Golfers who walk the course want their hands free between shots, and many can no longer carry or push a full bag. Dealers ask us for a robotic golf trolley that follows its player, carries the bag, and can still be pushed by hand when the player prefers or the battery is flat.

It works in rain, on wet grass and mud, from 0 to 40 °C. It crosses uneven turf without losing its drive, waits on a slope while a shot is played, and must not fall over backwards on a climb. One person folds it without tools and lifts it into a car. Dealers must be able to replace the battery, the tyres and the drive units.

We build golf trolleys and weld our own frames. We can pay for one tool per moulded or cast shape, and a small crew assembles by hand.

| Need | Target or limit |
|---|---|
| Volume | 3,000 a year |
| Load | one golf bag, 20 kg, up to 270 mm across and about 900 mm long |
| Top speed | 6.5 km/h |
| Drive power, supply | 440 W in all, 24 V |
| Running time | 4 h on a charge |
| Charging | within 10 h, from the mains |
| Slope, loaded | climb and wait on 25° |
| Following | player up to 4 m away |
| Mass with battery | 20 kg at most |
| Width in use | 650 mm at most |
| Folded | within 800 × 650 × 650 mm |
| Grip height | 850 to 1,050 mm, adjustable |
| Push or pull on the grip | 150 N in any direction |

## Design

## What the hill asks

I allow 17.7 kg for the trolley. With the bag it weighs 37.7 kg, or 370 N. On 25° the pull is 370 × sin 25° = 156 N. With 254 mm wheels that is 156 × 0.127 = 20 N m, or 10 N m at each of two driven wheels. At 6.5 km/h (1.8 m/s) it takes 282 W, inside the 440 W.

The other governing load is 150 N on the grip, which bends every folding joint below it.

## Layout

| Choice | Taken | Alternative, and why it loses |
|---|---|---|
| Steering | two driven wheels, 500 mm track, turned by speed difference | one driven, steered wheel: all 20 N m goes through one tyre, and it needs a steering drive |
| Far end | two casters on a rocking axle | casters fixed to the frame: on a hump a driven wheel can lift |
| Motor | geared, inside the hub | direct drive: 10 N m is three times what a 110 × 24 mm motor gives, so about 72 mm of motor in a 60 mm wheel |
| Front fold | hinge, down and under | sliding tubes: a loaded sliding fit that collects grit |

The axle rocks 8° each way, so each caster rises or falls 173 × sin 8° = 24 mm. Then a tongue meets a stop.

When following, the driven wheels lead and the casters trail. When the trolley is pushed uphill by hand, the casters lead, and a tail roller guards against tipping back over the drive axle. It has three settings, and fully out it stands 214 mm behind the axle.

## A geared motor in each wheel

Each motor gives 3.3 N m at 635 rpm. An 18-tooth sun drives an 84-tooth ring through three planets on a fixed carrier, a ratio of 4.67. That makes 15.4 N m before losses. I rate the wheel at 14 N m, with 22 N m peak, against the 10 N m needed.

At peak the carrier holds 22 + 22/4.67 = 27 N m, so it is pressed on an 11 mm square of the standing shaft. The hub turns on a 6903 and a 6000 bearing.

The shaft's weakest section is at the clamp: 15 mm with 13 mm flats and a 7 mm bore, a section modulus of 290 mm³. Half the weight, 185 N, acts 49 mm out and gives 31 MPa. A threefold blow gives 94 MPa, and with some 38 MPa of shear from the 22 N m peak that makes 115 MPa. Even doubled where the flats run out, it stays below the 300 MPa or more at which C45 yields.

There is no clutch and no brake. The motors are meant to hold the trolley while powered, and with the switch off the wheels turn for pushing, against a drag of gears and magnets that must be measured.

## Joints that the load closes

The bag's weight sags the frame between axle and casters. I therefore put the front hinge bolt low and let two nylon blocks butt above it. A toggle latch on top is needed when the casters carry little, on a steep push uphill or when the trolley is lifted. If it is lifted with the bag on, 200 N × 207 mm plus about 6 N m of frame weight pulls the latch with some 1,100 N, 43 mm above the bolt. It is rated at 2,500 N. Its preload is about 700 N, so the faces part slightly in that lift.

The upper frame and handle fold on four knob joints, each with 24 face teeth that lock every 15°. At the highest grip setting within the brief, the lever to the lower joints is 0.74 m: 150 × 0.74 / 2 = 56 N m each. Steel teeth take this: about 270 N each on 3.6 × 0.9 mm, or some 80 MPa. Each steel lock part passes it to eight nylon dogs at 12.4 mm radius, about 560 N on 2.9 × 9.8 mm, or 20 MPa.

The mast foot is 0.93 m from the grip. It takes 70 N m, and in 22 × 3 mm tube (753 mm³) that is 93 MPa.

Cradle and arch both fit a circle of about 300 mm, so a 270 mm bag lies between their sides. Elastic cords hold it.

## Hearing the player

The handset sends radio and 40 kHz ultrasound. Two receivers stand 410 mm apart on arms. A player 5° off centre makes a path difference of 410 × sin 5° = 36 mm, about four wavelengths. Whether the receivers time that closely enough to steer by isn't shown, and must be measured outdoors. Unfolded, the arms hold the receivers about 460 mm above the ground and face them toward the player.

## Materials and processes at 3,000 a year

| Pieces | Material | Process, and what it asks |
|---|---|---|
| Frame tubes, crossbar, rocker pin, caster heads | 6061-T6 | sawn, bent or turned; welded, then aged; closed tubes need vents |
| Handle | 6061-T4 | bent, not welded |
| Cradle, rocker bracket | 5052-H32, 4 mm | laser, brake; 6 mm inside radius |
| Hub shell, cover, rotor bell | A380 | die-cast; seats turned in one chucking |
| Motor shaft | C45 | turned, milled |
| Sun and ring gears, carrier, lock hubs and rings | sintered steel | pressed along one axis |
| Planets, rims, blocks, joint fittings, knobs | PA6-GF30 | moulded with draft; one tool makes all four fixed fittings |
| Tyres | TPU | moulded onto rim or hub |
| Forks | S235, 3 mm | laser, folded in a U-die |
| Tub, deck, cover, handset case | ABS | moulded, 2 to 3 mm walls |
| Battery case | ABS V0 | moulded |

All tubes but the pinned cross tube of the lower joints are bonded as well as riveted in their nylon sockets, because a moulded socket needs clearance and draft.

Bought parts include motor stators and magnet rings, bearings, seals, latch, plungers, cells, switch, connectors, receivers and chargers.

## Power and leads

Seven lithium-ion cells give 25.9 V × 10.5 Ah = 272 Wh. Both motors at peak draw 34 A, so fuse, switch and protection board are 40 A.

Motor leads leave through the hollow shaft and enter the tub by a 20 mm hole, large enough for their plugs. Receiver leads run inside arm and rail, then pass the lower joint on the side that slackens when the frame unfolds.

## Assembly and service

1. Weld, age and coat the frames.
2. Build each motor on its shaft, close the hub and screw on the wheel.
3. Clamp both shafts to the axle beam; fit the tub and tail.
4. Join the front frame with its bolt, then rivet on the latch.
5. Fit controller, deck, battery and cover.
6. Add upper frame and handle.

The battery comes out after one plug and two straps. A wheel comes off with six screws. A drive unit comes off with four clamp screws, once battery and deck are out and its leads are unplugged from the controller.

## Check against the brief

| Target | Verdict |
|---|---|
| 20 kg bag, 270 mm | size met: 300 mm circle, and 900 mm reaches past cradle and arch, 0.70 m apart; load missed at the front hinge under blows, otherwise to be tested |
| 6.5 km/h | met: 136 rpm at the wheel, 635 at the motor |
| 440 W, 24 V | met: 2 × 220 W |
| 4 h | to be tested: allows 272/4 = 68 W on average |
| Charging in 10 h | met: 10.5 Ah / 1.8 A = 5.8 h, plus the final taper |
| Climbing 25° | torque met, 10 of 14 N m, which leaves 8 / 0.127 = 63 N, a sixth of the weight, for drag on turf; grip missed when following, on wet or dry grass |
| Waiting on 25° | powered: missed with the casters downhill, as in the climb, otherwise to be tested for grip and motor heat; switched off: missed |
| Not tipping backwards | to be tested at 25° with the tail out |
| Following to 4 m | to be tested |
| 20 kg | not shown yet: 17.7 kg is my allowance; the masses of all pieces must be added up, and the trolley weighed with brakes, cast blocks and new handle |
| Width 650 mm | met as drawn: 580 mm over the hubs; to be checked with brakes |
| Folded size | met as drawn: about 680 × 580 × 590 mm at most; to be checked with brakes and new handle |
| Grip height | met at 867 mm; 952 mm to be tested, since the grip is then level with the bag's underside and may touch the lowest clubs; at 1,020 mm it stands among the heads of long clubs, a miss: the handle must draw out to reach past them, since a longer fixed one could not come down to 867 mm, and joint loads and folded size must be worked out anew |
| 150 N on the grip | to be tested: worked out for push and pull with tight knobs, not for a sideways force, whose load on joints and masts must be worked out before release |
| Rain and mud, 0 to 40 °C | to be tested, once the handset is sealed at its micro-USB socket, its transducer and its seam, which are open |
| Drive on uneven turf | to be tested; the axle follows 8° of twist each way |
| Folding without tools | met: knobs, plungers and latch work by hand; whether one person manages it, and the lift into a car, is to be tried, since the front swings under only while the trolley is lifted |
| Replacing battery, tyres, drive units | met: each comes off with plugs, straps or screws, a tyre together with its rim or hub |
| 3,000 a year | to be tested on the first batch |

The weak spots are my own trade-offs:

- **Grip on turf.** Even with all the weight on the driven wheels, 25° needs a friction of tan 25° = 0.47. When following uphill the casters are downhill, and I estimate that only 40% of the load is on the driven wheels. They then need 0.47 / 0.4 = 1.2, which grass does not give, wet or dry. The trolley must climb and wait with its casters uphill, which loads the driven wheels most but brings it nearer to tipping, so the tail must be out; that takes receivers facing that way too, and the grip must be measured.
- **Parking.** Without a brake, a switched-off trolley must stand on level ground: across a slope, the free casters let it swing round and roll away. Each motor needs a spring-applied brake, freed by current or a hand lever, that holds the whole 20 N m at its wheel, since the free casters leave the two wheels unequal shares when the trolley stands aslant; it will cost mass and perhaps width, of which 2.3 kg by my allowance, for all changes together, and 70 mm are left.
- **Loose knobs.** The stops alone hold an estimated 97 N at the grip, short of 150 N. A spring must keep the teeth shut when a knob is loose, on flanks too steep to slip, until one hand pulls both sides of a fold open and the other swings the frame; this must be tested at 150 N.
- **Latch feel.** Closing force depends on the give of wire and nylon, and needs a test.
- **Front hinge.** A blow on one caster, 500 N upward and 500 N along the trolley, puts an estimated 120 MPa on the nylon round the hinge bolt. This must be tested. Moist PA6-GF30 breaks at about 110 MPa, so both blocks must become aluminium castings, with the latch set anew.
- **Stopping.** There is no separate emergency stop, only the handset's stop key and the main switch. A stop button at the grip must cut the motors and let the brakes close.

The model that follows still lacks these changes. Brakes, stop button, joint teeth, hinge blocks, the handle that draws out, the handset's seals, the sums for a sideways force on the grip and climbing with the casters uphill hold up its release.

design.py (build123d, millimetres) builds the pieces and their assembly, and ends with product, the parts list, where each made piece names the folder of its shop programs. Its other words: bodies: what moves as one, the first standing still; joins: how the copies of a body hold; joints: a tree, each at 0 in the pose drawn; stops: copies that meet at the end of a range; couples: gears, screws, belts and cables; followers: pushed along until they touch; rolls: how it runs on the floor; springs: their two ends; cables: drawn only; order: each copy with the way it comes from, and how far; show: about six seconds of the product at work; along: threaded on before the wire is fixed; beside: lies by the product; limbs: a latch, tab or flap that bends as part of its piece; carries: the load of its use; yearly: how many are made in a year; spec: the ratings, loads, sizes and flows of such a product; drives: what moves each axis; tools: tool points with their payload. Part 1 of 4:

FILE: design.py
"""Y runs from the drive axle to the casters; copies are numbered right (+X) first."""

import functools
import math

from build123d import *


SIDES = (1, -1)
DRAFT = math.tan(math.radians(0.6))  # per mm, on mouldings
PRESS = 0.05  # interference on the diameter between made pieces
SEAT = 0.01  # interference on the diameter under a bearing
SLIDE = 0.02  # play on the diameter under a bearing's standing inner ring
GLUE = 0.1  # play on the diameter of a glued spigot
SOCKET_PLAY = 0.3  # on the diameter at the floor of a moulded socket; adhesive fills it, and the draft
WALL = 3

# Tubes: outside diameter and wall
CHASSIS_TUBE, FRAME_TUBE, ARM_TUBE, SPINE_TUBE, TAIL_TUBE = (25, 2.5), (22, 3), (22, 2), (19, 2), (20, 2)

# Bearings: bore, outside, width, outside of the inner ring
B608, B6000, B6903, B6802 = (8, 22, 7, 12.5), (10, 26, 8, 15.1), (17, 30, 7, 21.2), (15, 24, 5, 17.9)
RIVET_D, RIVET_HOLE, RIVET_GRIP, LONG_GRIP = 4, 4.1, 5.4, 7
PIN_D = 4
WELD_VENT = 3  # lets the hot air out of a tube that is welded shut at both ends
LARGE_WASHER = (5.3, 15, 1)  # bore, outside and thickness; it spreads an M5 screw's load on ABS

# Drive wheel and hub motor; Z is measured outward from the middle of the trolley
WHEEL_R, WHEEL_W, WHEEL_Z = 127, 60, 250
TYRE_BASE_R, RIM_R, STUDS, STUD_ROW = 124, 116.5, 30, 17.5
SPOKES, SPOKE_W, SPOKE_H = 6, 26, 28
SHAFT_D, SHAFT_FLATS, SHAFT_BORE, FLAT_RUNOUT = 15, 13, 7, 2
SHAFT_Z, CLAMP_END, FLAT_END, SHAFT_BORE_END = 172, 201, 203.5, 225
SEAL, SEAL_Z, INNER_BEARING_Z, COLLAR_Z, COLLAR_D = (16, 26, 7), 205, 212.5, 219.5, 20
WIRE_SLOT, KEYWAY = (6, 220.5, 231), (5, 234, 246, 3)  # width, from, to (and depth)
STATOR_Z, STATOR_W, STATOR_R, STATOR_BORE, STATOR_TEETH = 232, 16, 48, 17, 18
MAGNET_Z, MAGNET_W, MAGNET_R, MAGNETS = 230, 20, 55, 20
HALL_Z, HALL_HOLES, HALL_SOCKET = 227.5, [(20, 8), (20, -8)], (30, 13)
HALL_OUTLINE = [(15, -13), (51, -15), (54, -5), (54, 5), (51, 15), (15, 13)]
BELL_Z, BELL_WEB_Z, BELL_VENT_R = 238, 253.5, 35
SUN_Z, SUN_HUB_D, SUN_FLANGE_Z, SUN_GEAR_Z, SUN_END, SUN_BORE = 250.5, 30, 260.5, 262.5, 270, 15.4
SUN_FLANGE_D, DOGS, DOG_R, DOG_W = 38, 3, 17, 6
MODULE, SUN_TEETH, PLANET_TEETH, PLANETS, BACKLASH = 1.25, 18, 33, 3, 0.08
RING_TEETH = SUN_TEETH + 2 * PLANET_TEETH
PLANET_R, PLANET_Z, PLANET_W = MODULE * (SUN_TEETH + PLANET_TEETH) / 2, 263, 8
RING_Z, RING_W, RING_D, RING_KEYS, RING_KEY_W, RING_KEY_H = 262, 11, 116, 3, 6, 1.2
CARRIER_Z, CARRIER_T, OUTER_BEARING_Z, HUB_END, END_FLOAT = 274, 4, 279, 290, 0.2
SQUARE_Z, SQUARE, SQUARE_HOLE, CARRIER_HUB_D = PLANET_Z + PLANET_W + 0.5, 11, (10.97, 0.4), 24  # the hole's side and corner radius
SHELL_Z, SHELL_BORE, SHELL_R, GASKET_T, GASKET_FREE, COVER_DISH = 223, 120, 64, 0.5, 0.6, 3
LUG_R, LUG_D, WEB_Z = 68, 12, WHEEL_Z - WALL / 2

# Chassis, in its own axes: they stand on the drive axle and rise toward the front
CHASSIS_TILT = 7
BEAM, BEAM_WALL, BEAM_Z = 30, 3, 25
CLAMP_W, CLAMP_H, CLAMP_GAP, CLAMP_TAP, CLAMP_SCREWS = 42, 18, 0.4, 14.5, [(x, y) for x in (-8, 8) for y in (-13.5, 13.5)]
CLAMP_X, CLAMP_L = (SHAFT_Z + CLAMP_END) / 2, CLAMP_END - SHAFT_Z
CHASSIS_X, CHASSIS_END = 54, 307
WIRE_HOLE_X, WIRE_HOLE_Y, WIRE_HOLE_D = 145, 30, 20  # in the tub's floor, before the beam; the motor's plugs pass it
BEAM_BOLT_X, TUBE_BOLT_Y, RIVNUT_D, RIVNUT_FLANGE = 100, 96, 7, 1
TAIL_X, TAIL_Z, TAIL_FROM, TAIL_TO = 47, -3.5, -118, 95
GUIDE_FROM, GUIDE_L, GUIDE_W, GUIDE_BOTTOM = -62, 77, 26, -24
PLUNGER_Y, PLUNGER_THREAD, PLUNGER_PIN, PLUNGER_STROKE = -40, 10, 5, 5
TAIL_SOCKET, TAIL_RIVET_Y, TAIL_CHEEK_X = 22, -106, 61
TAIL_IN, TAIL_OUT = GUIDE_FROM - TAIL_FROM - TAIL_SOCKET, TAIL_TO - GUIDE_FROM - GUIDE_L
ROLLER_Y, ROLLER_D, ROLLER_BORE, ROLLER_END, ROLLER_SEAM, AXLE_D = -136, 28, 23, 5, 0.8, 8
BRIDGE_FROM, BRIDGE_PART, BRIDGE_FACE, BRIDGE_BOTTOM, BRIDGE_TOP, BRIDGE_RIVET_Y = 277, 298, 311, 14, 44, 290
CHEEK_X, CHEEK_T = 39, 4.4
PIVOT_Y, PIVOT_Z, PIVOT_HOLE = 321, 8, 8.1
KEEPER_RIVETS = [(x, 285) for x in (-8, 8)]

# Front frame, in its own axes: they stand on the bridge pivot and fall toward the front
FRONT_TILT, FRONT_FOLD = -7, 135
BLOCK_X, BLOCK_END, BLOCK_TOP, KNUCKLE_R, BLOCK_RIVET_Y = 38.6, 40, 34, 10, 24
SPINE_X, SPINE_Z, SPINE_FROM, SPINE_TO, SPINE_TIP, SPINE_BEND = 26, 16, -8, 309, 74, 48
LATCH_Y, LATCH_RIVETS = 4, [(x, y) for x in (4, -26) for y in (-16.5, 16.5)]
LATCH_T, LEVER_W, LEVER_PIVOT, BAIL_PIVOT, BAIL_END, BAIL_D = 2, 15, 9.5, (-16, 7), (31, 9), 4  # shut, the lever is 10 degrees past centre
BAIL_BOW, BAIL_DRAW, HOOK_T = 4, 0.4, 3  # free, the bail is this draw shorter than fitted: with the give of the nylon blocks, it pulls with about 700 N
PAD_X, PAD_Z, PAD_D = -62, 20, 35
CRADLE_Y, CRADLE_SLOPE, CRADLE_T, CRADLE_BEND = 204, 40, 4, 6
CRADLE_X, CRADLE_W, CRADLE_LIP, WING_ANGLE, WING_L, WING_W = 38, 40, (68, 16), 30, 94, 46
WING_RIVETS, WING_SLOT = [(66, 12), (66, -12), (84, 0)], (22, 26, 11)
WING_SLIT = (75, 18, 4)  # across the wing, between its rivets
CORD_D, CORD_Y, CORD_FROM = 5, 9, 76

# Caster axle
ROCKER_FROM, ROCKER_TO, ROCKER_Z, ROCKER_TOP, ROCKER_T, ROCKER_BEND, ROCKER_FRONT_W = 585, 644.5, 134, 197, 4, 6, 56
ROCKER_FLOOR = ROCKER_TO - ROCKER_FROM - 2 * (ROCKER_BEND + ROCKER_T)
ROCKER_W, ROCKER_NOTCH = 40, 21  # the rear wall is notched round the spine tubes and fillet-welded to them
ROCKER_SHOULDER = (185, 203, 19)  # from, to and half width at the top: the front wall's slanted edges are fillet-welded to the tubes' upturned ends
CROSSBAR_Y, CROSSBAR_Z, ROCK = 668, 179, 8
FRONT_BUSH, REAR_BUSH = (20, 23, 11.5, 30, 1.5), (14, 16, 8, 22, 1)  # bore, outside, length, and the flange's diameter and thickness
STOP_X, STOP_DROP, STOP_D, STOP_L, TONGUE_Y, TONGUE_T, TONGUE_L = 19, 27, 12, 14, 649.5, 6, 34
STUB_D, STUB_FROM, STUB_FILLET, JOURNAL_THREAD = 25, 3, 1, 13
ROCKER_WASHER = (8.4, 24, 2)  # bore, outside and thickness; it covers the rear bush's flange and tows the caster axle
STUB_END, JOURNAL_END = CROSSBAR_Y - ROCKER_TO - FRONT_BUSH[4] - 0.2, CROSSBAR_Y - ROCKER_FROM + REAR_BUSH[4] + 0.2
CASTER_X, HEAD_D, HEAD_Z, HEAD_H, HEAD_SOCKET = 173, 38, 146, 53, 15
CROSSBAR_VENT_X = 130  # in the underside
CAP_D, CAP_H, CAP_SKIRT = 46, 14.5, 4  # its skirt ends 5 above the crossbar, clear of the weld
CAP_GROOVE = (1.5, 2, 0.7)  # below the top, width and depth
CASTER_R, CASTER_W, CASTER_HUB_R, CASTER_HUB_W, TRAIL = 62.5, 36, 55.5, 32, 28
FORK_Z, FORK_T, FORK_GAP, FORK_CROWN = 136, 3, 42, 34
STEM_SLEEVE = 32

# Folding joints; Z runs outward along the hinge from the seam, X along the fitting's socket
LOWER_HINGE, UPPER_HINGE = (167, 350), (525, 261)
FITTING_R, FITTING_W, FITTING_BORE, SOCKET_Z, SOCKET_R, SOCKET_L, SOCKET_FLOOR, SOCKET_RIVET = 17, 34, 28, 19, 14.3, 56, 16.5, 45
MAST_ANGLE, RAIL_END_ANGLE, HANDLE_ANGLE = -60, 155, 65
LOWER_FOLD, HANDLE_FOLD = (-20.2, 120), (-90, 90)
LOWER_SEAM = CHASSIS_X + SOCKET_Z
RAIL_X = (LOWER_SEAM + SOCKET_Z, 143)
UPPER_SEAM = RAIL_X[1] + SOCKET_Z
SEAM, WAVE_WASHER = 1.7, (29, 34.6, 0.4)  # the washer's bore, outside and thickness
LOCK_TEETH, TOOTH_R, TOOTH_H, TOOTH_FLANK = 24, (6.9, 10.6), 1.2, 20
WEDGES, WEDGE_R, WEDGE_L, WEDGE_W, WEDGE_FLANK = 8, 11, 10, 5.4, 8
HUB_Z, LOCK_Z, HUB_STOP_Z, WEDGE_Z, LOCK_END = -WEDGE_L, 4, 14.2, 14.5, 29
HUB_TURNS = (90, -90, -90, 90)  # each hub goes in with its stop turned so far from the socket, and leaves half a turn free
NUT_Z, CROSS_SEAT, CROSS_PIN_Z = HUB_Z - WALL, -20, -27
SPRING_D, SPRING_WIRE, SPRING_COILS, SPRING_FITTED, SPRING_FREE = 12.5, 1.4, 8, 31, 50
KNOB_D, KNOB_Z, KNOB_W, KNOB_RIBS, KNOB_CAP_H, STUD_Z = 55, 39, 19, 40, 4.5, LOCK_END + WALL
KNOB_RELEASE, KNOB_OFF = 900, 2880  # degrees that free the teeth, and that take the knob's stud out of its nut

# Upper frame and handle
RAIL_RUNS, RAIL_BEND, ARM_ROOT, RAIL_EXIT, EXIT_D = (85, 104), 120, 29, 64, 8
ARM_FOOT, ARM_X, ARM_L, ARM_BEND, ARM_ANGLE = 4.5, 205, 154, 64, 55
ARCH_RISE, ARCH_ANGLE, BOSS_D, BOSS_L = 50, 98, 31, 10
ARCH_X, BALL_R, BALL_NECK = UPPER_SEAM - FITTING_W - BOSS_L, 11, 2  # each square end of the arch is welded onto a ball
ARCH_VENT = Vector(0, -1, 1).normalized()  # the way that the vent in its crown faces: downward, folded or unfolded
HANDLE_KNEE, HANDLE_TOP_X, HANDLE_L, HANDLE_BEND, GRIP_DOWN = 78, 106, 385, 55, 120
GRIP_TUBE = (29, 4)  # its bore is stretched by 1

# Housing, in the chassis' axes
BOX_Y, TUB_Z, TUB_TOP, TUB_SLOPE = 32, BEAM_Z + BEAM / 2, 125, 6
TUB_X, TUB_Y, TUB_CORNER, TUB_ROUND, FLANGE = 194, 105, 36, 25, 6
COVER_Z, COVER_X, COVER_CORNER = 126, 201, 42
COVER_LINE = [(-81, 120), (-79, 129), (-69, 138), (-48, 149.5), (-13, 160), (25, 163.5), (62, 162), (95, 158), (125, 151), (140, 139), (145, 120)]
WINDOW_X, WINDOW_Y = -169, 44
BADGE, BADGE_Y, BADGE_PINS = (66, 33), 3, [(-25, 8.5), (25, -8.5)]
LIP_X, LIP_Y, BROW_Y = 100, -86, 148
BAND_X, BAND_H = 85, 0.8  # the raised band over the cover's middle
LID_HINGE, LID_OPEN, KNUCKLES, TUB_KNUCKLE = (150.5, 125), 68, [(4, 15), (28, 44)], (15.5, 27.5)
PANEL_Z, SWITCH_X, BUTTON_X, SOCKET_X, GAUGE = 82, 142, 114, 76, (28, 9)
CATCH_Z, CATCH_W, CATCH_RIVETS, CATCH_BEND = 78, 16, (-7, 5), 7
TAB_Y, TAB_T, TAB_SILL, BARB = -82.5, 2.5, 117, 2  # the loop under the lip
VENT, VENT_D = (0, -35), 8
BOARD, BOARD_Z, BOARD_T = (220, 110), 51, 1.6
POWER_PLUG, PHASE_PLUG, HALL_PLUG, FRONT_PLUGS, BUTTON_PLUG, GAUGE_PLUG = (110, 54), (110, 18), (110, 0), 87, 92, 12  # where the leads meet the board
BOARD_HOLES = [(x, y) for x in (-104, 0, 104) for y in (-49, 49)]
DECK_Z, DECK_POSTS, DECK_RIB = 75, [(x, y) for x in (-132, 132) for y in (-52, 52)], 3
PACK, PACK_SPLIT, PACK_WALL, PACK_Y = (286, 156, 55), 40, 2.5, 21
PACK_Z = DECK_Z + WALL + DECK_RIB
PACK_CORNERS, PACK_EDGES, NOTCH_R = [(x, y) for x in (-138, 138) for y in (-73, 73)], [(x, -73.5) for x in (-39, 39)] + [(x, 73.5) for x in (-78, -39, 6, 74)], 4.5
PACK_SCREWS, PACK_LUG = PACK_CORNERS + PACK_EDGES, 12
CELLS, CELLS_Y = (258, 112, 40), -8.5
STRAP_X, STRAP_CAP = 64, (36, 28, 9)
TIE_X, TIE_W, TIE_T = 115, 20, 1.5  # the straps that hold the battery down
CHARGE_PORT, FUSE_PORT, POWER_PORT = (33, 62), (58, 57), (85, 56)
XLR_BARREL, XLR_PINS = (19, 15.8), [(4.06, 0), (-4.06, 0), (0, -3.81)]  # XLR to IEC 61076-2-103
XLR_HOLE, XLR_FLANGE, XLR_SCREWS = 24, (31, 26, 2.5), [(12, 9.5), (-12, -9.5)]  # its D-size panel shell
POWER_FLANGE, POWER_SCREWS = 4, (-12.5, 12.5)

# Handset; its Z starts at the underside of the case
HANDSET, HANDSET_CORNER, HANDSET_WALL, HANDSET_BOARD, HANDSET_BOARD_Z = (112, 45, 18), 9, 2, (106, 39), 9
HANDSET_SPLIT = HANDSET_BOARD_Z + BOARD_T
HANDSET_SCREWS, HANDSET_SCREW_Z = [(x, y) for x in (-47, 47) for y in (-13.5, 13.5)], 6.3
USB_X, USB_TONGUE = 55.2, 10  # end and width of the board's tongue, which brings the micro-USB socket's lip flush with the case
EAR_X, EAR_D, PAD_CENTRE = -42, 10, 5
KEY_STUD_Z = 2.25  # above the board, just clear of the switches
KEYS = [(-25, 0, 13), (-13, 8, 6.5), (-13, -8, 6.5), (PAD_CENTRE, 0, 10), (30, 0, 8)] + [(PAD_CENTRE + x, y, 8) for x, y in ((10.5, 0), (-10.5, 0), (0, 10.5), (0, -10.5))]  # x, y and diameter
LIGHTS = [(22, 7), (22, -7), (36, 9), (36, -9)]
CLIP_H, CLIP_SCREWS, CELL_LEADS = 5, [(34, 5), (34, -5)], 22

# Where the groups stand
CHASSIS = Location((0, 0, WHEEL_R), (CHASSIS_TILT, 0, 0))
FRONT = CHASSIS * Location((0, PIVOT_Y, PIVOT_Z), (FRONT_TILT - CHASSIS_TILT, 0, 0))
LATCH = FRONT * Location((0, BLOCK_END, BLOCK_TOP), (math.degrees(DRAFT), 0, 0)) * Location((0, LATCH_Y - BLOCK_END, 0), (0, 0, -90))
MOTORS = [CHASSIS * Plane((0, 0, 0), (0, side, 0), (side, 0, 0)).location for side in SIDES]
CASTERS = [Location((side * CASTER_X, CROSSBAR_Y, 0)) for side in SIDES]
CASTER_WHEELS = [caster * Location((0, -TRAIL, CASTER_R), (0, 90, 0)) for caster in CASTERS]
BATTERY = CHASSIS * Location((0, PACK_Y, PACK_Z))
REMOTE = Location((455, 574, CLIP_H), (0, 0, -3))


def heading(angle):
    """The direction that rises by this angle from +Y."""
    return Vector(0, math.cos(math.radians(angle)), math.sin(math.radians(angle)))


def on_hinge(hinge, seam, angle):
    """Places of the right and left fitting whose sockets rise by this angle."""
    return [Plane((side * seam, *hinge), heading(angle), (side, 0, 0)).location for side in SIDES]


def facing(at, way):
    """A place whose Z points this way."""
    return Plane(origin=at, z_dir=way).location


def on_tub_wall(x, z, end=1):
    """A place on the outside of the tub's front (1) or rear (-1) wall, Z outward."""
    y = BOX_Y + end * (TUB_Y - (TUB_TOP - z) * math.tan(math.radians(TUB_SLOPE)))
    return Plane((x, y, z), (1, 0, 0), heading(90 - end * (90 + TUB_SLOPE))).location


FIXED = on_hinge(LOWER_HINGE, LOWER_SEAM, MAST_ANGLE) + on_hinge(UPPER_HINGE, UPPER_SEAM, RAIL_END_ANGLE)
SWINGING = on_hinge(LOWER_HINGE, LOWER_SEAM, 0) + on_hinge(UPPER_HINGE, UPPER_SEAM, HANDLE_ANGLE)
CRADLE_Z = SPINE_Z + SPINE_TUBE[0] / 2 + (CRADLE_BEND + CRADLE_T) * (1 - heading(CRADLE_SLOPE).Y) + CRADLE_W / 2 * heading(CRADLE_SLOPE).Z
CRADLE = FRONT * Plane((0, CRADLE_Y, CRADLE_Z), (-1, 0, 0), heading(90 - CRADLE_SLOPE)).location


# ---------------------------------------------------------------- sketches and features used throughout


def outline(corners, plane=Plane.XZ):
    """A closed sketch through corners (a, b), or (a, b, radius) where they are rounded."""
    with BuildSketch() as sketch:
        with BuildLine():
            Polyline(*[corner[:2] for corner in corners], close=True)
        make_face()
        for a, b, radius in (corner for corner in corners if len(corner) == 3):
            fillet(sketch.vertices().sort_by_distance((a, b))[0], radius)
    return plane * sketch.sketch


def slab(x0, x1, y0, y1, radius, plane):
    """A rectangle, with rounded corners if it has a radius."""
    return outline([(x, y, radius) if radius else (x, y) for x, y in ((x0, y0), (x1, y0), (x1, y1), (x0, y1))], plane)


def level(z):
    return Plane.XY.offset(z)


def across(y):
    """The plane square to Y; its sketches are drawn in X and Z."""
    return Plane.XZ.offset(-y)


def leaning(x, y, lean):
    """A plane for a sketch in Y and Z that passes through (x, y) and leans in X by the draft."""
    return Plane((x - lean * y, 0, 0), (lean, 1, 0), (1, -lean, 0))


def sector(r0, r1, start, end, z):
    """Part of a ring between two angles."""
    angles = (start, (start + end) / 2, end)
    with BuildSketch() as sketch:
        with BuildLine():
            inner, outer = (ThreePointArc(*[Vector(r, 0).rotate(Axis.Z, a) for a in angles]) for r in (r0, r1))
            Line(inner @ 0, outer @ 0)
            Line(inner @ 1, outer @ 1)
        make_face()
    return level(z) * sketch.sketch


def turned(corners, mode=Mode.ADD, place=Location()):
    """Revolves a half section (radius, z) about the Z axis of a place."""
    revolve(place * outline(corners), Axis(place.position, Plane(place).z_dir), mode=mode)


def rod(at, way, d, length, mode=Mode.ADD):
    with Locations(facing(at, way)):
        Cylinder(d / 2, length, align=(Align.CENTER, Align.CENTER, Align.MIN), mode=mode)


def drill(at, way, d, depth):
    rod(at, way, d, depth, Mode.SUBTRACT)


def pad(sketch, by, mode=Mode.ADD, taper=0):
    """Extrudes a sketch along a vector."""
    extrude(sketch, Vector(by).length, dir=Vector(by).normalized(), taper=taper, mode=mode)


def post(x, y, z0, z1, d, pilot, floor):
    """A moulded screw boss from z0 to z1, cored down to floor."""
    lean, bore = abs(z1 - z0) * DRAFT, abs(z1 - floor) * DRAFT
    turned([(0, z0), (d / 2 + lean, z0), (d / 2, z1), (0, z1)], place=Location((x, y, 0)))
    turned([(0, floor), (pilot / 2 - bore, floor), (pilot / 2, z1), (0, z1)], Mode.SUBTRACT, Location((x, y, 0)))


def tube(size, corners, radius=0):
    """Sweeps a tube (outside, wall) through corners that are bent to a radius."""
    with BuildLine() as path:
        FilletPolyline(*corners, radius=radius) if radius else Line(*corners)
    with BuildSketch(Plane(origin=corners[0], z_dir=Vector(corners[1]) - Vector(corners[0]))) as section:
        Circle(size[0] / 2)
        Circle(size[0] / 2 - size[1], mode=Mode.SUBTRACT)
    sweep(section.sketch, path.wire())


def bent(edge, angle, radius, thickness):
    """Where a flange begins, for a bend upward at this edge (X outward, on the sheet's underside)."""
    return edge * Pos(0, 0, radius + thickness) * Rot(0, -angle, 0) * Pos(0, 0, -radius - thickness)


def flange(edge, width, angle, radius, thickness, corners):
    """Adds a bend of this width and the flange with these corners beyond it."""
    axis = Axis((edge * Pos(0, 0, radius + thickness)).position, -Plane(edge).y_dir)
    revolve(edge * slab(-width / 2, width / 2, 0, thickness, 0, Plane.YZ), axis, angle)
    start = Plane(bent(edge, angle, radius, thickness))
    pad(outline(corners, start), start.z_dir * thickness)


def teeth(count, backlash, tip=1.0, root=1.25):
    """A 20 degree involute gear with a tooth on +X; tip and root in modules from the pitch circle."""
    pitch_r = MODULE * count / 2
    base_r, tip_r, root_r = pitch_r * math.cos(math.radians(20)), pitch_r + tip * MODULE, pitch_r - root * MODULE

    def involute(r):
        pressure = math.acos(min(base_r / r, 1))
        return math.tan(pressure) - pressure

    def point(r, tooth, side):
        half = (math.pi * MODULE / 2 - backlash) / 2 / pitch_r + involute(pitch_r) - involute(r)
        return Vector(r, 0).rotate(Axis.Z, 360 * tooth / count + side * math.degrees(half))

    radii = [root_r + (tip_r - root_r) * k / 4 for k in range(5)]
    arcs, edges = [radii[::2]] if root_r > base_r else [radii[:3], radii[2:]], []
    for k in range(count):
        edges += [Edge.make_three_point_arc(*[point(r, k, -1) for r in part]) for part in arcs]
        edges.append(Edge.make_line(point(tip_r, k, -1), point(tip_r, k, 1)))
        edges += [Edge.make_three_point_arc(*[point(r, k, 1) for r in reversed(part)]) for part in reversed(arcs)]
        edges.append(Edge.make_line(point(root_r, k, 1), point(root_r, k + 1, -1)))
    return Face(Wire(edges))


def hexagon(flats, plane):
    return outline([tuple(Vector(flats / math.sqrt(3), 0).rotate(Axis.Z, 60 * k))[:2] for k in range(6)], plane)


def round_about(radius, count, z=0):
    return [Rot(0, 0, 360 * k / count) * Pos(radius, 0, z) for k in range(count)]


# ---------------------------------------------------------------- drive wheel and hub motor


def make_motor_shaft():
    """It grows from each end to the collar, so that seal and bearings pass no seat but their own; the bearings slide on."""
    r, land, seat, end, shoulder = SHAFT_D / 2, SEAL[0] / 2, (STATOR_BORE + SEAT) / 2, OUTER_BEARING_Z + B6000[2], OUTER_BEARING_Z - END_FLOAT
    inner, rotor, tip = ((size[0] - SLIDE) / 2 for size in (B6903, B6802, B6000))
    with BuildPart() as shaft:
        turned([(SHAFT_BORE / 2, SHAFT_Z), (r - 0.5, SHAFT_Z), (r, SHAFT_Z + 0.5), (r, SEAL_Z - 1), (land, SEAL_Z + 1), (land, INNER_BEARING_Z - 1), (inner, INNER_BEARING_Z), (inner, COLLAR_Z),
                (COLLAR_D / 2, COLLAR_Z), (COLLAR_D / 2, STATOR_Z), (seat, STATOR_Z), (seat, SUN_Z - 0.5), (seat - 0.3, SUN_Z), (rotor, SUN_Z), (rotor, shoulder - 0.5), (rotor - 0.5, shoulder),
                (tip, shoulder), (tip, end - 0.5), (tip - 0.5, end), (0.92, end), (0, end - 1.6), (0, SHAFT_BORE_END + 0.3 * SHAFT_BORE), (SHAFT_BORE / 2, SHAFT_BORE_END)])
        flat = outline([(SHAFT_FLATS / 2, SHAFT_Z), (SHAFT_FLATS / 2, FLAT_END, FLAT_RUNOUT), (SHAFT_D, FLAT_END), (SHAFT_D, SHAFT_Z)], Plane.YZ.offset(-r))
        for turn in round_about(0, 2):  # flats for the clamp, with a round run-out
            pad(turn * flat, Plane(turn).x_dir * SHAFT_D, Mode.SUBTRACT)
        for turn in round_about(0, 4):  # the planet carrier is pressed on a square, which takes its 27 N m
            pad(turn * slab(-r, r, SQUARE / 2, 2 * r, 0, level(SQUARE_Z)), (0, 0, OUTER_BEARING_Z - SQUARE_Z), Mode.SUBTRACT)
        for (width, start, stop), floor in ((WIRE_SLOT, -2), (KEYWAY[:3], STATOR_BORE / 2 - KEYWAY[3])):  # keyway to DIN 6885
            with BuildSketch(across(floor)):
                with Locations((0, (start + stop) / 2)):
                    SlotOverall(stop - start, width, rotation=90)
            extrude(amount=-COLLAR_D, mode=Mode.SUBTRACT)
    return shaft.part


def make_potting():
    """Silicone that fills the shaft's slot round the leads; their room is drawn as one opening."""
    width, start, stop = WIRE_SLOT
    with BuildPart() as potting:
        with BuildSketch(across(COLLAR_D / 2 - 3)):
            with Locations((0, (start + stop) / 2)):
                SlotOverall(stop - start, width, rotation=90)
                Rectangle(4.7, 4.9, mode=Mode.SUBTRACT)
        extrude(amount=-3)
    return potting.part


def make_key():
    width, start, stop, _ = KEYWAY
    with BuildPart() as key:
        with BuildSketch(across(STATOR_BORE / 2 - KEYWAY[3])):
            with Locations((0, (start + stop) / 2)):
                SlotOverall(stop - start, width, rotation=90)
        extrude(amount=-width)
    return key.part


def make_stator():
    with BuildPart() as stator:
        with BuildSketch(level(STATOR_Z)):
            Circle(26)
            with PolarLocations(35, STATOR_TEETH):
                Rectangle(22, 6.5)
            with PolarLocations(0, STATOR_TEETH):
                add(sector(STATOR_R - 3, STATOR_R, -8.5, 8.5, 0))
            Circle(STATOR_BORE / 2, mode=Mode.SUBTRACT)
            add(slab(-KEYWAY[0] / 2, KEYWAY[0] / 2, 0, STATOR_BORE / 2 + 2.3, 0, Plane.XY), mode=Mode.SUBTRACT)
        extrude(amount=STATOR_W)
        with BuildSketch(level(STATOR_Z - 4)):  # the coils
            with PolarLocations(0, STATOR_TEETH):
                add(outline([(28, -4.4), (44, -7, 2), (44, 7, 2), (28, 4.4)], Plane.XY))
        extrude(amount=STATOR_W + 8)
        for x, y in HALL_HOLES:
            rod((x, y, HALL_Z), (0, 0, 1), 7, STATOR_Z - HALL_Z)
            drill((x, y, HALL_Z), (0, 0, 1), 3, 8)
    return stator.part


def make_magnet_ring():
    with BuildPart() as ring:
        with BuildSketch(level(MAGNET_Z)):
            Circle(MAGNET_R)
            Circle(STATOR_R + 3.4, mode=Mode.SUBTRACT)
            with PolarLocations(0, MAGNETS):
                add(sector(STATOR_R + 0.5, STATOR_R + 3.5, -8, 8, 0))
        extrude(amount=MAGNET_W)
    return ring.part


def make_hall_board():
    with BuildPart() as board:
        pad(outline(HALL_OUTLINE, Plane.XY), (0, 0, BOARD_T))
        for x, y in HALL_HOLES:
            drill((x, y, 0), (0, 0, 1), 3.2, BOARD_T)
    return board.part


def make_rotor_bell(stock=0):
    """stock: what the casting carries on its turned faces."""
    seat, bore, shoulder, web = MAGNET_R + 0.03 - stock, SUN_HUB_D / 2 - stock, MAGNET_Z + MAGNET_W - stock, BELL_WEB_Z + 2.5
    lean = 0.8 * stock
    with BuildPart() as bell:
        turned([(bore, 251), (18.5, 251), (18.8, BELL_WEB_Z, 1), (53, BELL_WEB_Z, 1), (53.3, shoulder), (seat - lean, shoulder), (seat, BELL_Z), (57.8, BELL_Z), (57.3, web, 2),
                (19, web, 1), (18.7, SUN_FLANGE_Z), (bore - lean, SUN_FLANGE_Z)])
        for turn in round_about(0, DOGS):  # they drive the sun gear's flange, should the warm hub let go
            pad(turn * slab(DOG_R, 18.4, -DOG_W / 2, DOG_W / 2, 0.5, level(SUN_FLANGE_Z)), (0, 0, SUN_GEAR_Z - SUN_FLANGE_Z - 0.2))
        for vent in round_about(BELL_VENT_R, 6):
            turned([(0, BELL_WEB_Z), (8.3, BELL_WEB_Z), (8, web), (0, web)], Mode.SUBTRACT, vent)
    return bell.part


def sun_flange():
    with BuildSketch() as sketch:
        Circle(SUN_FLANGE_D / 2)
        with PolarLocations(DOG_R + 2.8, DOGS):
            RectangleRounded(6, DOG_W + 0.3, 0.5, mode=Mode.SUBTRACT)
    return sketch.sketch


def make_sun_gear(stock=0):
    r, bore, lead = (SUN_HUB_D + PRESS) / 2 + stock, (B6802[1] - SEAT) / 2 - stock, 0.4 + stock
    with BuildPart() as sun:
        pad(level(SUN_GEAR_Z) * teeth(SUN_TEETH, BACKLASH), (0, 0, SUN_END - SUN_GEAR_Z))
        turned([(bore, SUN_Z + lead), (bore + lead, SUN_Z), (r - lead, SUN_Z), (r, SUN_Z + lead), (r, SUN_FLANGE_Z), (bore, SUN_FLANGE_Z)])
        pad(level(SUN_FLANGE_Z) * sun_flange(), (0, 0, SUN_GEAR_Z - SUN_FLANGE_Z))
        turned([(0, SUN_FLANGE_Z), (9.6, SUN_FLANGE_Z), (9.3, SUN_FLANGE_Z + 0.4), (0, SUN_FLANGE_Z + 0.4)], Mode.SUBTRACT)  # clears the bearing's inner ring
        drill((0, 0, SUN_Z), (0, 0, 1), SUN_BORE, SUN_END - SUN_Z)
    return sun.part


def make_planet():
    """Moulded round its bearing, with a lip on each side."""
    bore, mid, lip = B608[1] / 2, PLANET_W / 2, PLANET_W - B608[2]
    with BuildPart() as planet:
        pad(teeth(PLANET_TEETH, 2 * BACKLASH), (0, 0, PLANET_W))
        turned([(0, PLANET_W), (13.2, PLANET_W), (12.9, PLANET_W + lip), (0, PLANET_W + lip)])
        turned([(0, 0), (9.5, 0), (9.5, lip), (bore, lip), (bore, PLANET_W), (9.5, PLANET_W), (9.5, PLANET_W + lip), (0, PLANET_W + lip)], Mode.SUBTRACT)
        for side in SIDES:
            turned([(13.6, mid + side * mid), (13.9, mid + side * 1.3), (16.2, mid + side * 1.3), (16.5, mid + side * mid)], Mode.SUBTRACT)
    return planet.part


def make_carrier(holes=True):
    side, corner = SQUARE_HOLE
    with BuildPart() as carrier:
        pad(outline([(p.position.X, p.position.Y, 9) for p in round_about(PLANET_R + 18, PLANETS)], level(CARRIER_Z)), (0, 0, CARRIER_T))
        rod((0, 0, SQUARE_Z), (0, 0, 1), CARRIER_HUB_D, CARRIER_Z - SQUARE_Z)
        rod((0, 0, CARRIER_Z), (0, 0, 1), CARRIER_HUB_D - 4, OUTER_BEARING_Z - 2 * END_FLOAT - CARRIER_Z)
        for pin in round_about(PLANET_R, PLANETS, PLANET_Z + PLANET_W):
            rod(pin.position, (0, 0, 1), 12, CARRIER_Z - PLANET_Z - PLANET_W)
            drill(pin.position, (0, 0, 1), B608[0] - (0.02 if holes else 0.4), 10)
        half = side / 2 - (0 if holes else 0.2)
        pad(slab(-half, half, -half, half, corner if holes else 1, level(SQUARE_Z)), (0, 0, 10), Mode.SUBTRACT)
    return carrier.part


def ring_teeth():
    return teeth(RING_TEETH, -1.5 * BACKLASH, 1.3, 0.8)


def ring_outline():
    """Pressed into the shell; its keys carry the torque when the warm shell lets go."""
    with BuildSketch() as sketch:
        Circle(RING_D / 2 + PRESS)
        with PolarLocations(RING_D / 2, RING_KEYS):
            RectangleRounded(2 * RING_KEY_H, RING_KEY_W, 0.6)
    return sketch.sketch


def make_ring_gear():
    with BuildPart() as ring:
        pad(level(RING_Z) * ring_outline(), (0, 0, RING_W))
        pad(level(RING_Z) * ring_teeth(), (0, 0, RING_W), Mode.SUBTRACT)
    return ring.part


def lugs(z, shrink=0):
    """The six screw lugs that shell, gasket and cover share."""
    r = LUG_D / 2 - shrink
    with BuildSketch() as sketch:
        with PolarLocations(0, SPOKES):
            add(outline([(SHELL_BORE / 2 + 1, -r - 1), (LUG_R + r, -r, r - 0.2), (LUG_R + r, r, r - 0.2), (SHELL_BORE / 2 + 1, r + 1)], Plane.XY))
    return level(z) * sketch.sketch


def make_hub_shell(stock=0):
    mouth, seat, ring, bearing, lean = SHELL_Z - stock, SHELL_BORE / 2 - stock, RING_D / 2 - stock, (B6000[1] - SEAT) / 2 - stock, 0.7 * stock
    shoulder, floor = RING_Z + RING_W - stock, OUTER_BEARING_Z + B6000[2]
    with BuildPart() as shell:
        turned([(seat + 0.5, mouth), (seat, mouth + 0.5), (seat - lean, SHELL_Z + 4), (59.1, SHELL_Z + 4.5), (58.4, RING_Z - 2), (ring, RING_Z - 1), (ring - lean, shoulder), (55.5, shoulder),
                (55, 280, 2), (17.3, 280), (17.2, OUTER_BEARING_Z), (bearing + 0.5, OUTER_BEARING_Z), (bearing, OUTER_BEARING_Z + 0.5), (bearing - lean, floor - stock), (10, floor - stock), (9.9, floor + 0.7),
                (0, floor + 0.7), (0, HUB_END), (16, HUB_END, 2), (17, 283, 1), (58.5, 283, 4), (62, 272, 4), (SHELL_R, mouth)][3 if stock else 0:] + ([(seat, mouth)] if stock else []))
        for wide, narrow in zip(lugs(mouth).faces(), lugs(WEB_Z, 0.7).faces()):
            loft([wide, narrow])
        for turn in round_about(0, RING_KEYS):  # cast grooves for the ring gear's keys
            ends = [(z, 0.1 + (RING_Z + RING_W - z) * DRAFT) for z in (RING_Z + RING_W, mouth)]
            loft([turn * slab(56, RING_D / 2 + RING_KEY_H + ease, -RING_KEY_W / 2 - ease, RING_KEY_W / 2 + ease, 0.6, level(z)) for z, ease in ends], mode=Mode.SUBTRACT)
        for lug in round_about(LUG_R, SPOKES):
            if stock:
                turned([(0, mouth), (1.95, mouth), (1.4, 236), (1.95, WEB_Z), (0, WEB_Z)], Mode.SUBTRACT, lug)
            else:
                drill((lug * Pos(0, 0, mouth)).position, (0, 0, 1), 5, WEB_Z - mouth)
    return shell.part


def make_hub_cover(stock=0):
    """Dished, so that it turns 3.5 clear of the Hall board's plug and lead."""
    face, back = SHELL_Z - GASKET_T + stock, SHELL_Z - GASKET_T - WALL
    floor, nose = back + WALL - COVER_DISH, CLAMP_END + 1.5
    spigot, bearing, seal, lean = SHELL_BORE / 2 - 0.03 + stock, (B6903[1] - SEAT) / 2 - stock, SEAL[1] / 2 - stock, 0.7 * stock
    with BuildPart() as cover:
        turned([(9, nose), (16, nose, 1.5), (16.3, INNER_BEARING_Z - 3, 2), (18, INNER_BEARING_Z - 1, 2), (18.2, floor - WALL, 2), (58, floor - WALL, 3), (60, back), (SHELL_R - 0.2, back), (SHELL_R, face), (spigot, face),
                (spigot - lean, SHELL_Z + 2.5), (spigot - lean - 0.5, SHELL_Z + 3), (57, SHELL_Z + 3), (56.5, floor, 1.5), (bearing + 0.5, floor), (bearing, floor - 0.5),
                (bearing - lean, INNER_BEARING_Z + stock), (seal, INNER_BEARING_Z + stock), (seal - lean, SEAL_Z + stock), (9.2, SEAL_Z + stock)])
        for wide, narrow in zip(lugs(face).faces(), lugs(back, 0.2).faces()):
            loft([wide, narrow])
        for lug in round_about(LUG_R, SPOKES):
            turned([(0, back), (2.9, back), (2.7, face), (0, face)], Mode.SUBTRACT, lug)
    return cover.part


def make_hub_gasket():
    """Drawn as cut; the screws squeeze it by a sixth."""
    with BuildPart() as gasket:
        with BuildSketch():
            Circle(SHELL_R)
            add(lugs(0))
            Circle(SHELL_BORE / 2 + 0.1, mode=Mode.SUBTRACT)
            with PolarLocations(LUG_R, SPOKES):
                Circle(2.7, mode=Mode.SUBTRACT)
        extrude(amount=GASKET_FREE)
    return gasket.part


def rim_bed(side, half):
    """A corner of the crowned bed that locks the tyre on."""
    return RIM_R - 2 * DRAFT * half, WHEEL_Z + side * half


def make_rim():
    half, rib, top = WHEEL_W / 2, SPOKE_H / 2, WEB_Z + WALL
    with BuildPart() as rim:
        turned([rim_bed(-1, half), (RIM_R, WHEEL_Z), rim_bed(1, half), (RIM_R - 3.6, WHEEL_Z + half, 0.8), (RIM_R - 4, WHEEL_Z), (RIM_R - 3.6, WHEEL_Z - half, 0.8)])
        turned([(63.3, WEB_Z), (76, WEB_Z), (76.2, WHEEL_Z - rib), (78.4, WHEEL_Z - rib), (78.6, WHEEL_Z), (78.4, WHEEL_Z + rib), (76.2, WHEEL_Z + rib), (76, top), (63.3, top)])
        edge = SPOKE_W / 2
        flank = [(edge - 2.6, WEB_Z), (edge - 2.4, WHEEL_Z - rib), (edge - 0.2, WHEEL_Z - rib), (edge, WHEEL_Z), (edge - 0.2, WHEEL_Z + rib), (edge - 2.4, WHEEL_Z + rib), (edge - 2.6, top)]
        spoke = outline(flank + [(-y, z) for y, z in reversed(flank)], Plane.YZ.offset(76.7))
        for turn in round_about(0, SPOKES):
            pad(turn * spoke, Plane(turn).x_dir * (RIM_R - 79))
        for lug in round_about(LUG_R, SPOKES, WEB_Z):
            drill(lug.position, (0, 0, 1), 5.5, WALL)
    return rim.part


def make_tyre():
    half = WHEEL_W / 2 - 0.5
    diamond = lambda r, long, wide: outline([(long, 0), (0, wide), (-long, 0), (0, -wide)], Plane.YZ.offset(r))
    with BuildPart() as stud:
        loft([diamond(TYRE_BASE_R - 1.2, 11, 11), diamond(WHEEL_R, 4.5, 7)])
    with BuildPart() as tyre:
        turned([rim_bed(-1, half), (TYRE_BASE_R, WHEEL_Z - half, 1.5), (TYRE_BASE_R, WHEEL_Z + half, 1.5), rim_bed(1, half), (RIM_R, WHEEL_Z)])
        with Locations(*[Rot(0, 0, 180 / STUDS * abs(row)) * turn for row in (-1, 0, 1) for turn in round_about(0, STUDS, WHEEL_Z + row * STUD_ROW)]):
            add(stud.part)
    return tyre.part


# ---------------------------------------------------------------- chassis


def make_axle_beam():
    with BuildPart() as beam:
        with BuildSketch(Plane.YZ):
            Rectangle(BEAM, BEAM)
            Rectangle(BEAM - 2 * BEAM_WALL, BEAM - 2 * BEAM_WALL, mode=Mode.SUBTRACT)
        extrude(amount=SHAFT_Z, both=True)
        for side in SIDES:
            drill((side * BEAM_BOLT_X, 0, BEAM / 2), (0, 0, -1), RIVNUT_D, BEAM / 2)
            drill((side * CHASSIS_X, BEAM / 2, 0), (0, -1, 0), 5.5, BEAM / 2)  # vents the chassis tube while it is welded
    return beam.part


def clamp_section(high):
    """Half a clamp: its channel bears on one flat of the motor shaft."""
    w, channel = CLAMP_W / 2, SHAFT_D / 2 + 0.1
    return [(-w, CLAMP_GAP), (-channel, CLAMP_GAP), (-channel, SHAFT_FLATS / 2), (channel, SHAFT_FLATS / 2), (channel, CLAMP_GAP), (w, CLAMP_GAP), (w, high - 2), (w - 2, high), (2 - w, high), (-w, high - 2)]


def make_clamp_saddle():
    """A solid block that closes the end of the beam."""
    with BuildPart() as saddle:
        pad(outline(clamp_section(TUB_Z), Plane.YZ.offset(-CLAMP_L / 2)), (CLAMP_L, 0, 0))
        for x, y in CLAMP_SCREWS:
            turned([(0, 0), (3, 0), (3, CLAMP_TAP), (2.5, CLAMP_TAP), (2.5, CLAMP_TAP + 2.5), (0, CLAMP_TAP + 4)], Mode.SUBTRACT, Pos(x, y))
    return saddle.part


def make_clamp_cap():
    with BuildPart() as cap:
        pad(outline(clamp_section(CLAMP_H), Plane.YZ.offset(-CLAMP_L / 2)), (CLAMP_L, 0, 0))
        for x, y in CLAMP_SCREWS:
            drill((x, y, 0), (0, 0, 1), 6.6, CLAMP_H)
    return cap.part


def make_chassis_tube():
    with BuildPart() as member:
        tube(CHASSIS_TUBE, [(0, BEAM / 2, 0), (0, CHASSIS_END, 0)])
        drill((0, TUBE_BOLT_Y, 20), (0, 0, -1), RIVNUT_D, 20)
        drill((0, BRIDGE_RIVET_Y, 20), (0, 0, -1), RIVET_HOLE, 20)
    return member.part


def mast_foot():
    """Length from the lower hinge to the chassis tube's axis, and that axis' direction in the mast's axes."""
    hinge = (CHASSIS.inverse() * Pos(0, *LOWER_HINGE)).position
    slope = math.radians(CHASSIS_TILT - MAST_ANGLE)
    return (hinge.Z - BEAM_Z) / math.sin(slope), Vector(math.cos(slope), math.sin(slope), 0)


def make_mast():
    length, way = mast_foot()
    with BuildPart() as mast:
        tube(FRAME_TUBE, [(SOCKET_FLOOR, 0, 0), (length, 0, 0)])
        drill(Vector(length, 0, 0) - way * 40, way, CHASSIS_TUBE[0], 80)  # notched to sit on the chassis tube
        drill((SOCKET_RIVET, 0, 20), (0, 0, -1), RIVET_HOLE, 40)
    return mast.part


def guide_section():
    w, top = GUIDE_W / 2, BEAM_Z - BEAM / 2
    return [(-w, top), (-w, GUIDE_BOTTOM, 5), (w, GUIDE_BOTTOM, 5), (w, top)]


def make_tail_guide():
    with BuildPart() as guide:
        pad(outline(guide_section(), across(GUIDE_FROM)), (0, GUIDE_L, 0))
        drill((0, GUIDE_FROM, TAIL_Z), (0, 1, 0), TAIL_TUBE[0] + 0.5, GUIDE_L)
        drill((0, PLUNGER_Y, GUIDE_BOTTOM), (0, 0, 1), PLUNGER_THREAD, TAIL_Z - GUIDE_BOTTOM)
    return guide.part


def make_tail_tube():
    with BuildPart() as member:
        tube(TAIL_TUBE, [(0, TAIL_FROM, 0), (0, TAIL_TO, 0)])
        for travel in (-TAIL_IN, 0, TAIL_OUT):
            drill((0, PLUNGER_Y + travel, 0), (0, 0, -1), PLUNGER_PIN + 1, 20)
        drill((0, TAIL_RIVET_Y, 0), (0, 0, -1), RIVET_HOLE, 20)
    return member.part


def make_tail_bracket(holes=True):
    r, back, mouth = TAIL_TUBE[0] / 2, TAIL_FROM - WALL, TAIL_FROM + TAIL_SOCKET
    with BuildPart() as bracket:
        loft([slab(-TAIL_CHEEK_X - 4, TAIL_CHEEK_X + 4, -11, 11, 2, across(back)), slab(-TAIL_CHEEK_X - 3.95, TAIL_CHEEK_X + 3.95, -10.8, 10.8, 2, across(TAIL_FROM))])
        for side in SIDES:
            socket = facing((side * TAIL_X, 0, 0), (0, 1, 0))
            turned([(0, back), (14.5, back), (14.2, TAIL_FROM + 2), (13.1, TAIL_FROM + 8), (12.9, mouth), (0, mouth)], place=socket)
            turned([(0, TAIL_FROM), (r + SOCKET_PLAY / 2, TAIL_FROM), (r + 0.38, mouth - 0.6), (r + 0.9, mouth), (0, mouth)], Mode.SUBTRACT, socket)
            cheek = [(back, -10.5), (ROLLER_Y - 9, -9, 8), (ROLLER_Y - 9, 9, 8), (back, 10.5)]
            loft([outline(cheek, leaning(side * x, ROLLER_Y, side * way * DRAFT)) for x, way in ((TAIL_CHEEK_X + 0.04, -1), (TAIL_CHEEK_X + 3.6, 1))])
            if holes:
                drill((side * TAIL_X, TAIL_RIVET_Y, 0), (0, 0, -1), RIVET_HOLE, 20)
                drill((side * 58, ROLLER_Y, 0), (side, 0, 0), 5.5, 10)
    return bracket.part


def make_roller():
    half = TAIL_CHEEK_X - 0.5 - ROLLER_END
    with BuildPart() as roller:
        tube((ROLLER_D, (ROLLER_D - ROLLER_BORE) / 2), [(0, 0, -half), (0, 0, half)])
        turned([(ROLLER_D / 2 - depth, side * ROLLER_SEAM / 2) for depth, side in ((0.5, -1), (-1, -1), (-1, 1), (0.5, 1))], Mode.SUBTRACT)
    return roller.part


def make_roller_end():
    r, bore = (ROLLER_BORE - GLUE) / 2, AXLE_D / 2 + 0.12
    with BuildPart() as end:
        turned([(bore, 0), (bore + ROLLER_END * DRAFT, ROLLER_END), (ROLLER_D / 2 - 0.1, ROLLER_END, 3), (ROLLER_D / 2, 0), (r, 0), (r, -3), (r - 0.5, -6), (9.4, -6), (9.2, 2.5), (6.5, 2.5), (6.3, -3), (bore + 3 * DRAFT, -3)])
    return end.part


def make_roller_axle():
    r = AXLE_D / 2
    with BuildPart() as axle:
        half = [(0, TAIL_CHEEK_X - 15.3), (2.1, TAIL_CHEEK_X - 14), (2.1, TAIL_CHEEK_X - 11.5), (2.5, TAIL_CHEEK_X - 11.5), (2.5, TAIL_CHEEK_X), (r - 0.4, TAIL_CHEEK_X), (r, TAIL_CHEEK_X - 0.4)]
        turned(half + [(a, -z) for a, z in reversed(half)])
    return axle.part


def bridge_section(half, inset, y):
    side = [(half - inset, BRIDGE_BOTTOM + inset), (half - inset, 37.5 - inset, 3), (CHEEK_X - 0.4 * inset, BRIDGE_TOP - inset, 6)]
    return outline(side + [(-x, *rest) for x, *rest in reversed(side)], across(y))

def make_bridge_block(holes=True):
    r, bottom, top, floor = CHASSIS_TUBE[0] / 2, BRIDGE_BOTTOM, BRIDGE_TOP, BRIDGE_FACE - 3.5
    sockets = [facing((side * CHASSIS_X, 0, BEAM_Z), (0, 1, 0)) for side in SIDES]
    with BuildPart() as pockets:
        loft([bridge_section(49, 2.8, BRIDGE_FROM), bridge_section(49, 3.2, floor)])
        for x in (-22, 0, 22):
            loft([slab(x - w, x + w, bottom, top, 0, across(y)) for w, y in ((0.9, BRIDGE_FROM), (1.25, floor))], mode=Mode.SUBTRACT)
        for socket in sockets:
            turned([(0, BRIDGE_FROM), (15.4, BRIDGE_FROM), (15.8, floor), (0, floor)], Mode.SUBTRACT, socket)
    with BuildPart() as block:
        loft([bridge_section(49, (BRIDGE_PART - BRIDGE_FROM) * DRAFT, BRIDGE_FROM), bridge_section(56, 0, BRIDGE_PART), bridge_section(55, 0.15, BRIDGE_FACE)], ruled=True)
        for side, socket in zip(SIDES, sockets):
            turned([(0, BRIDGE_FROM), (15.05, BRIDGE_FROM), (15.3, BRIDGE_PART), (15, BRIDGE_FACE - 0.6, 3), (0, BRIDGE_FACE - 0.6)], place=socket)
            turned([(0, CHASSIS_END), (r + SOCKET_PLAY / 2, CHASSIS_END), (r + 0.45, BRIDGE_FROM + 0.6), (r + 1, BRIDGE_FROM), (0, BRIDGE_FROM)], Mode.SUBTRACT, socket)
            cheek = [(BRIDGE_PART, PIVOT_Z - 12.5), (PIVOT_Y + 12, PIVOT_Z - 12, 11), (PIVOT_Y + 12, PIVOT_Z + 9, 8), (BRIDGE_FACE - 1, top - 6), (BRIDGE_FACE - 1, bottom + 1), (BRIDGE_PART, bottom + 1)]
            loft([outline(cheek, leaning(side * x, PIVOT_Y, side * way * DRAFT)) for x, way in ((CHEEK_X, 1), (CHEEK_X + CHEEK_T, -1))])
        add(pockets.part, mode=Mode.SUBTRACT)
        if holes:
            drill((-50, PIVOT_Y, PIVOT_Z), (1, 0, 0), PIVOT_HOLE, 100)
            for side in SIDES:
                drill((side * CHASSIS_X, BRIDGE_RIVET_Y, BEAM_Z), (0, 0, 1), RIVET_HOLE, 20)
            for x, y in KEEPER_RIVETS:
                drill((x, y, top), (0, 0, -1), RIVET_HOLE, 6)
    return block.part


# ---------------------------------------------------------------- front frame and casters


def block_side(inset):
    """The spine block from the side: its back butts on the bridge, and turns about the knuckle."""
    lean = math.radians(CHASSIS_TILT - FRONT_TILT)
    back = lambda z: -(KNUCKLE_R - inset) / math.cos(lean) - z * math.tan(lean)
    low, top, end = -KNUCKLE_R + inset, BLOCK_TOP - inset, BLOCK_END + bool(inset)
    brow = top - (BLOCK_END - back(top)) * DRAFT
    return [(end, low - BLOCK_END * DRAFT), (back(low), low, KNUCKLE_R - inset - 0.1), (back(brow), brow), (end, top)]


def block_body(inset):
    wide, long = BLOCK_X - inset, 2 * BLOCK_END
    with BuildPart() as body:
        pad(outline(block_side(inset), Plane.YZ.offset(-50)), (100, 0, 0))
        plan = [(wide + DRAFT * (long - BLOCK_END), long), (wide - DRAFT * long, BLOCK_END - long)]
        pad(outline(plan + [(-x, y) for x, y in reversed(plan)], level(-20)), (0, 0, 60), Mode.INTERSECT)
        fillet([e for e in body.edges().filter_by(GeomType.LINE) if e.center().Z > BLOCK_TOP - inset - 1 and abs(e.center().X) > 20], 5 - inset)
        if inset:  # the room is divided by the two sockets and their ribs
            with BuildPart(mode=Mode.PRIVATE) as walls:
                loft([slab(-SPINE_X, SPINE_X, SPINE_Z - w, SPINE_Z + w, 0, across(y)) for w, y in ((1.7, -25), (0.95, 45))])
                for side in SIDES:
                    loft([slab(side * SPINE_X - w, side * SPINE_X + w, -20, 40, 0, across(y)) for w, y in ((1.7, -25), (0.95, 45))])
                    socket, r = facing((side * SPINE_X, 0, SPINE_Z), (0, 1, 0)), (SPINE_TUBE[0] + SOCKET_PLAY) / 2 + 0.02
                    turned([(0, -25), (12.9, -25), (12.1, 45), (0, 45)], place=socket)
                    turned([(0, -26), (r + (-26 - SPINE_FROM) * DRAFT, -26), (r + (46 - SPINE_FROM) * DRAFT, 46), (0, 46)], Mode.SUBTRACT, socket)
            add(walls.part, mode=Mode.SUBTRACT)
    return body.part


def make_spine_block(holes=True):
    r = (SPINE_TUBE[0] + SOCKET_PLAY) / 2
    with BuildPart() as block:
        add(block_body(0))
        add(block_body(WALL), mode=Mode.SUBTRACT)
        for side in SIDES:
            turned([(0, SPINE_FROM), (r, SPINE_FROM), (r + 0.48, BLOCK_END - 0.8), (r + 1.2, BLOCK_END), (0, BLOCK_END)], Mode.SUBTRACT, facing((side * SPINE_X, 0, SPINE_Z), (0, 1, 0)))
            if holes:
                drill((side * SPINE_X, BLOCK_RIVET_Y, SPINE_Z), (side, 0, 0), RIVET_HOLE, 20)
        if holes:
            drill((-50, 0, 0), (1, 0, 0), PIVOT_HOLE, 100)
            for x, y in LATCH_RIVETS:
                drill((y, LATCH_Y - x, BLOCK_TOP + 1), (0, 0, -1), RIVET_HOLE, 5.5)
    return block.part


def spine_line():
    return [(0, SPINE_FROM, 0), (0, SPINE_TO, 0), (0, SPINE_TO, SPINE_TIP - SPINE_Z)]


def make_spine_tube():
    with BuildPart() as spine:
        tube(SPINE_TUBE, spine_line(), SPINE_BEND)
        drill((20, BLOCK_RIVET_Y, 0), (-1, 0, 0), RIVET_HOLE, 40)
    return spine.part


def wing_edges():
    return [Rot(0, 0, turn) * Pos(CRADLE_X, 0, 0) for turn in (0, 180)]


def wing_corners():
    return [(0, -CRADLE_W / 2), (WING_L, -WING_W / 2, 16), (WING_L, WING_W / 2, 16), (0, CRADLE_W / 2)]


def make_cradle():
    width, length = CRADLE_LIP
    with BuildPart() as cradle:
        pad(slab(-CRADLE_X, CRADLE_X, -CRADLE_W / 2, CRADLE_W / 2, 0, Plane.XY), (0, 0, CRADLE_T))
        flange(Rot(0, 0, -90) * Pos(CRADLE_W / 2, 0, 0), width, CRADLE_SLOPE, CRADLE_BEND, CRADLE_T, [(0, -width / 2), (length, -width / 2, 3), (length, width / 2, 3), (0, width / 2)])
        for edge in wing_edges():
            flange(edge, CRADLE_W, WING_ANGLE, CRADLE_BEND, CRADLE_T, wing_corners())
            with BuildSketch(Plane(bent(edge, WING_ANGLE, CRADLE_BEND, CRADLE_T))):
                with Locations(*WING_RIVETS):
                    Circle(RIVET_HOLE / 2)
                with Locations((WING_SLOT[0], 0)):
                    SlotOverall(*WING_SLOT[1:])
                with Locations((WING_SLIT[0], 0)):
                    SlotOverall(*WING_SLIT[1:], rotation=90)
            extrude(amount=CRADLE_T, mode=Mode.SUBTRACT)
    return cradle.part


def make_cord_clip():
    """Lies under a wing: ribs in its two channels bite into the ends of the bag cord, and its oval fills the wing's slot."""
    with BuildPart() as clip:
        pad(outline([(6, -9, 6), (WING_L - 2, -21, 14), (WING_L - 2, 21, 14), (6, 9, 6)], Plane.XY), (0, 0, -WALL))
        with BuildSketch():
            with Locations((WING_SLOT[0], 0)):
                SlotOverall(WING_SLOT[1] - 0.6, WING_SLOT[2] - 0.6)
        extrude(amount=1.4)
        for side in SIDES:
            channel = facing((0, side * CORD_Y, -WALL + 0.4), (1, 0, 0))
            with BuildPart(mode=Mode.PRIVATE) as hump:
                turned([(0, CORD_FROM - 2.4), (CORD_D / 2 + 2.2, CORD_FROM - 2.4, 2), (CORD_D / 2 + 2.2, WING_L - 4), (0, WING_L - 4)], place=channel)
                split(bisect_by=level(-WALL + 0.4), keep=Keep.BOTTOM)
            add(hump.part)
            pad(outline([(side * CORD_Y - 2.7, 0), (side * CORD_Y - 2.6, -5.2, 2.5), (side * CORD_Y + 2.6, -5.2, 2.5), (side * CORD_Y + 2.7, 0)], Plane.YZ.offset(CORD_FROM)), (WING_L, 0, 0), Mode.SUBTRACT)
            for x in (CORD_FROM + 2.5, CORD_FROM + 6):
                pad(outline([(x - 1.1, -5.4), (x + 1.1, -5.4), (x + 0.4, -3.2), (x - 0.4, -3.2)], across(side * CORD_Y - 2.9)), (0, 5.8, 0))
        for x, y in WING_RIVETS:
            drill((x, y, 0), (0, 0, -1), RIVET_HOLE, WALL)
    return clip.part


def rocker_flanges():
    """For the rear and the front wall: its edge on the floor and its corners."""
    half, w, front, foot = ROCKER_FLOOR / 2, ROCKER_W / 2, ROCKER_FRONT_W / 2, ROCKER_Z + ROCKER_BEND + ROCKER_T
    high, low, top, neck = ROCKER_TOP - foot, ROCKER_SHOULDER[0] - foot, ROCKER_SHOULDER[1] - foot, ROCKER_SHOULDER[2]
    return [(Rot(0, 0, -90) * Pos(half, 0, 0), [(0, -w), (high, -w, 8), (high, w, 8), (0, w)]),
            (Rot(0, 0, 90) * Pos(half, 0, 0), [(0, -front), (low, -front, 8), (top, -neck, 2), (top, neck, 2), (low, front, 8), (0, front)])]
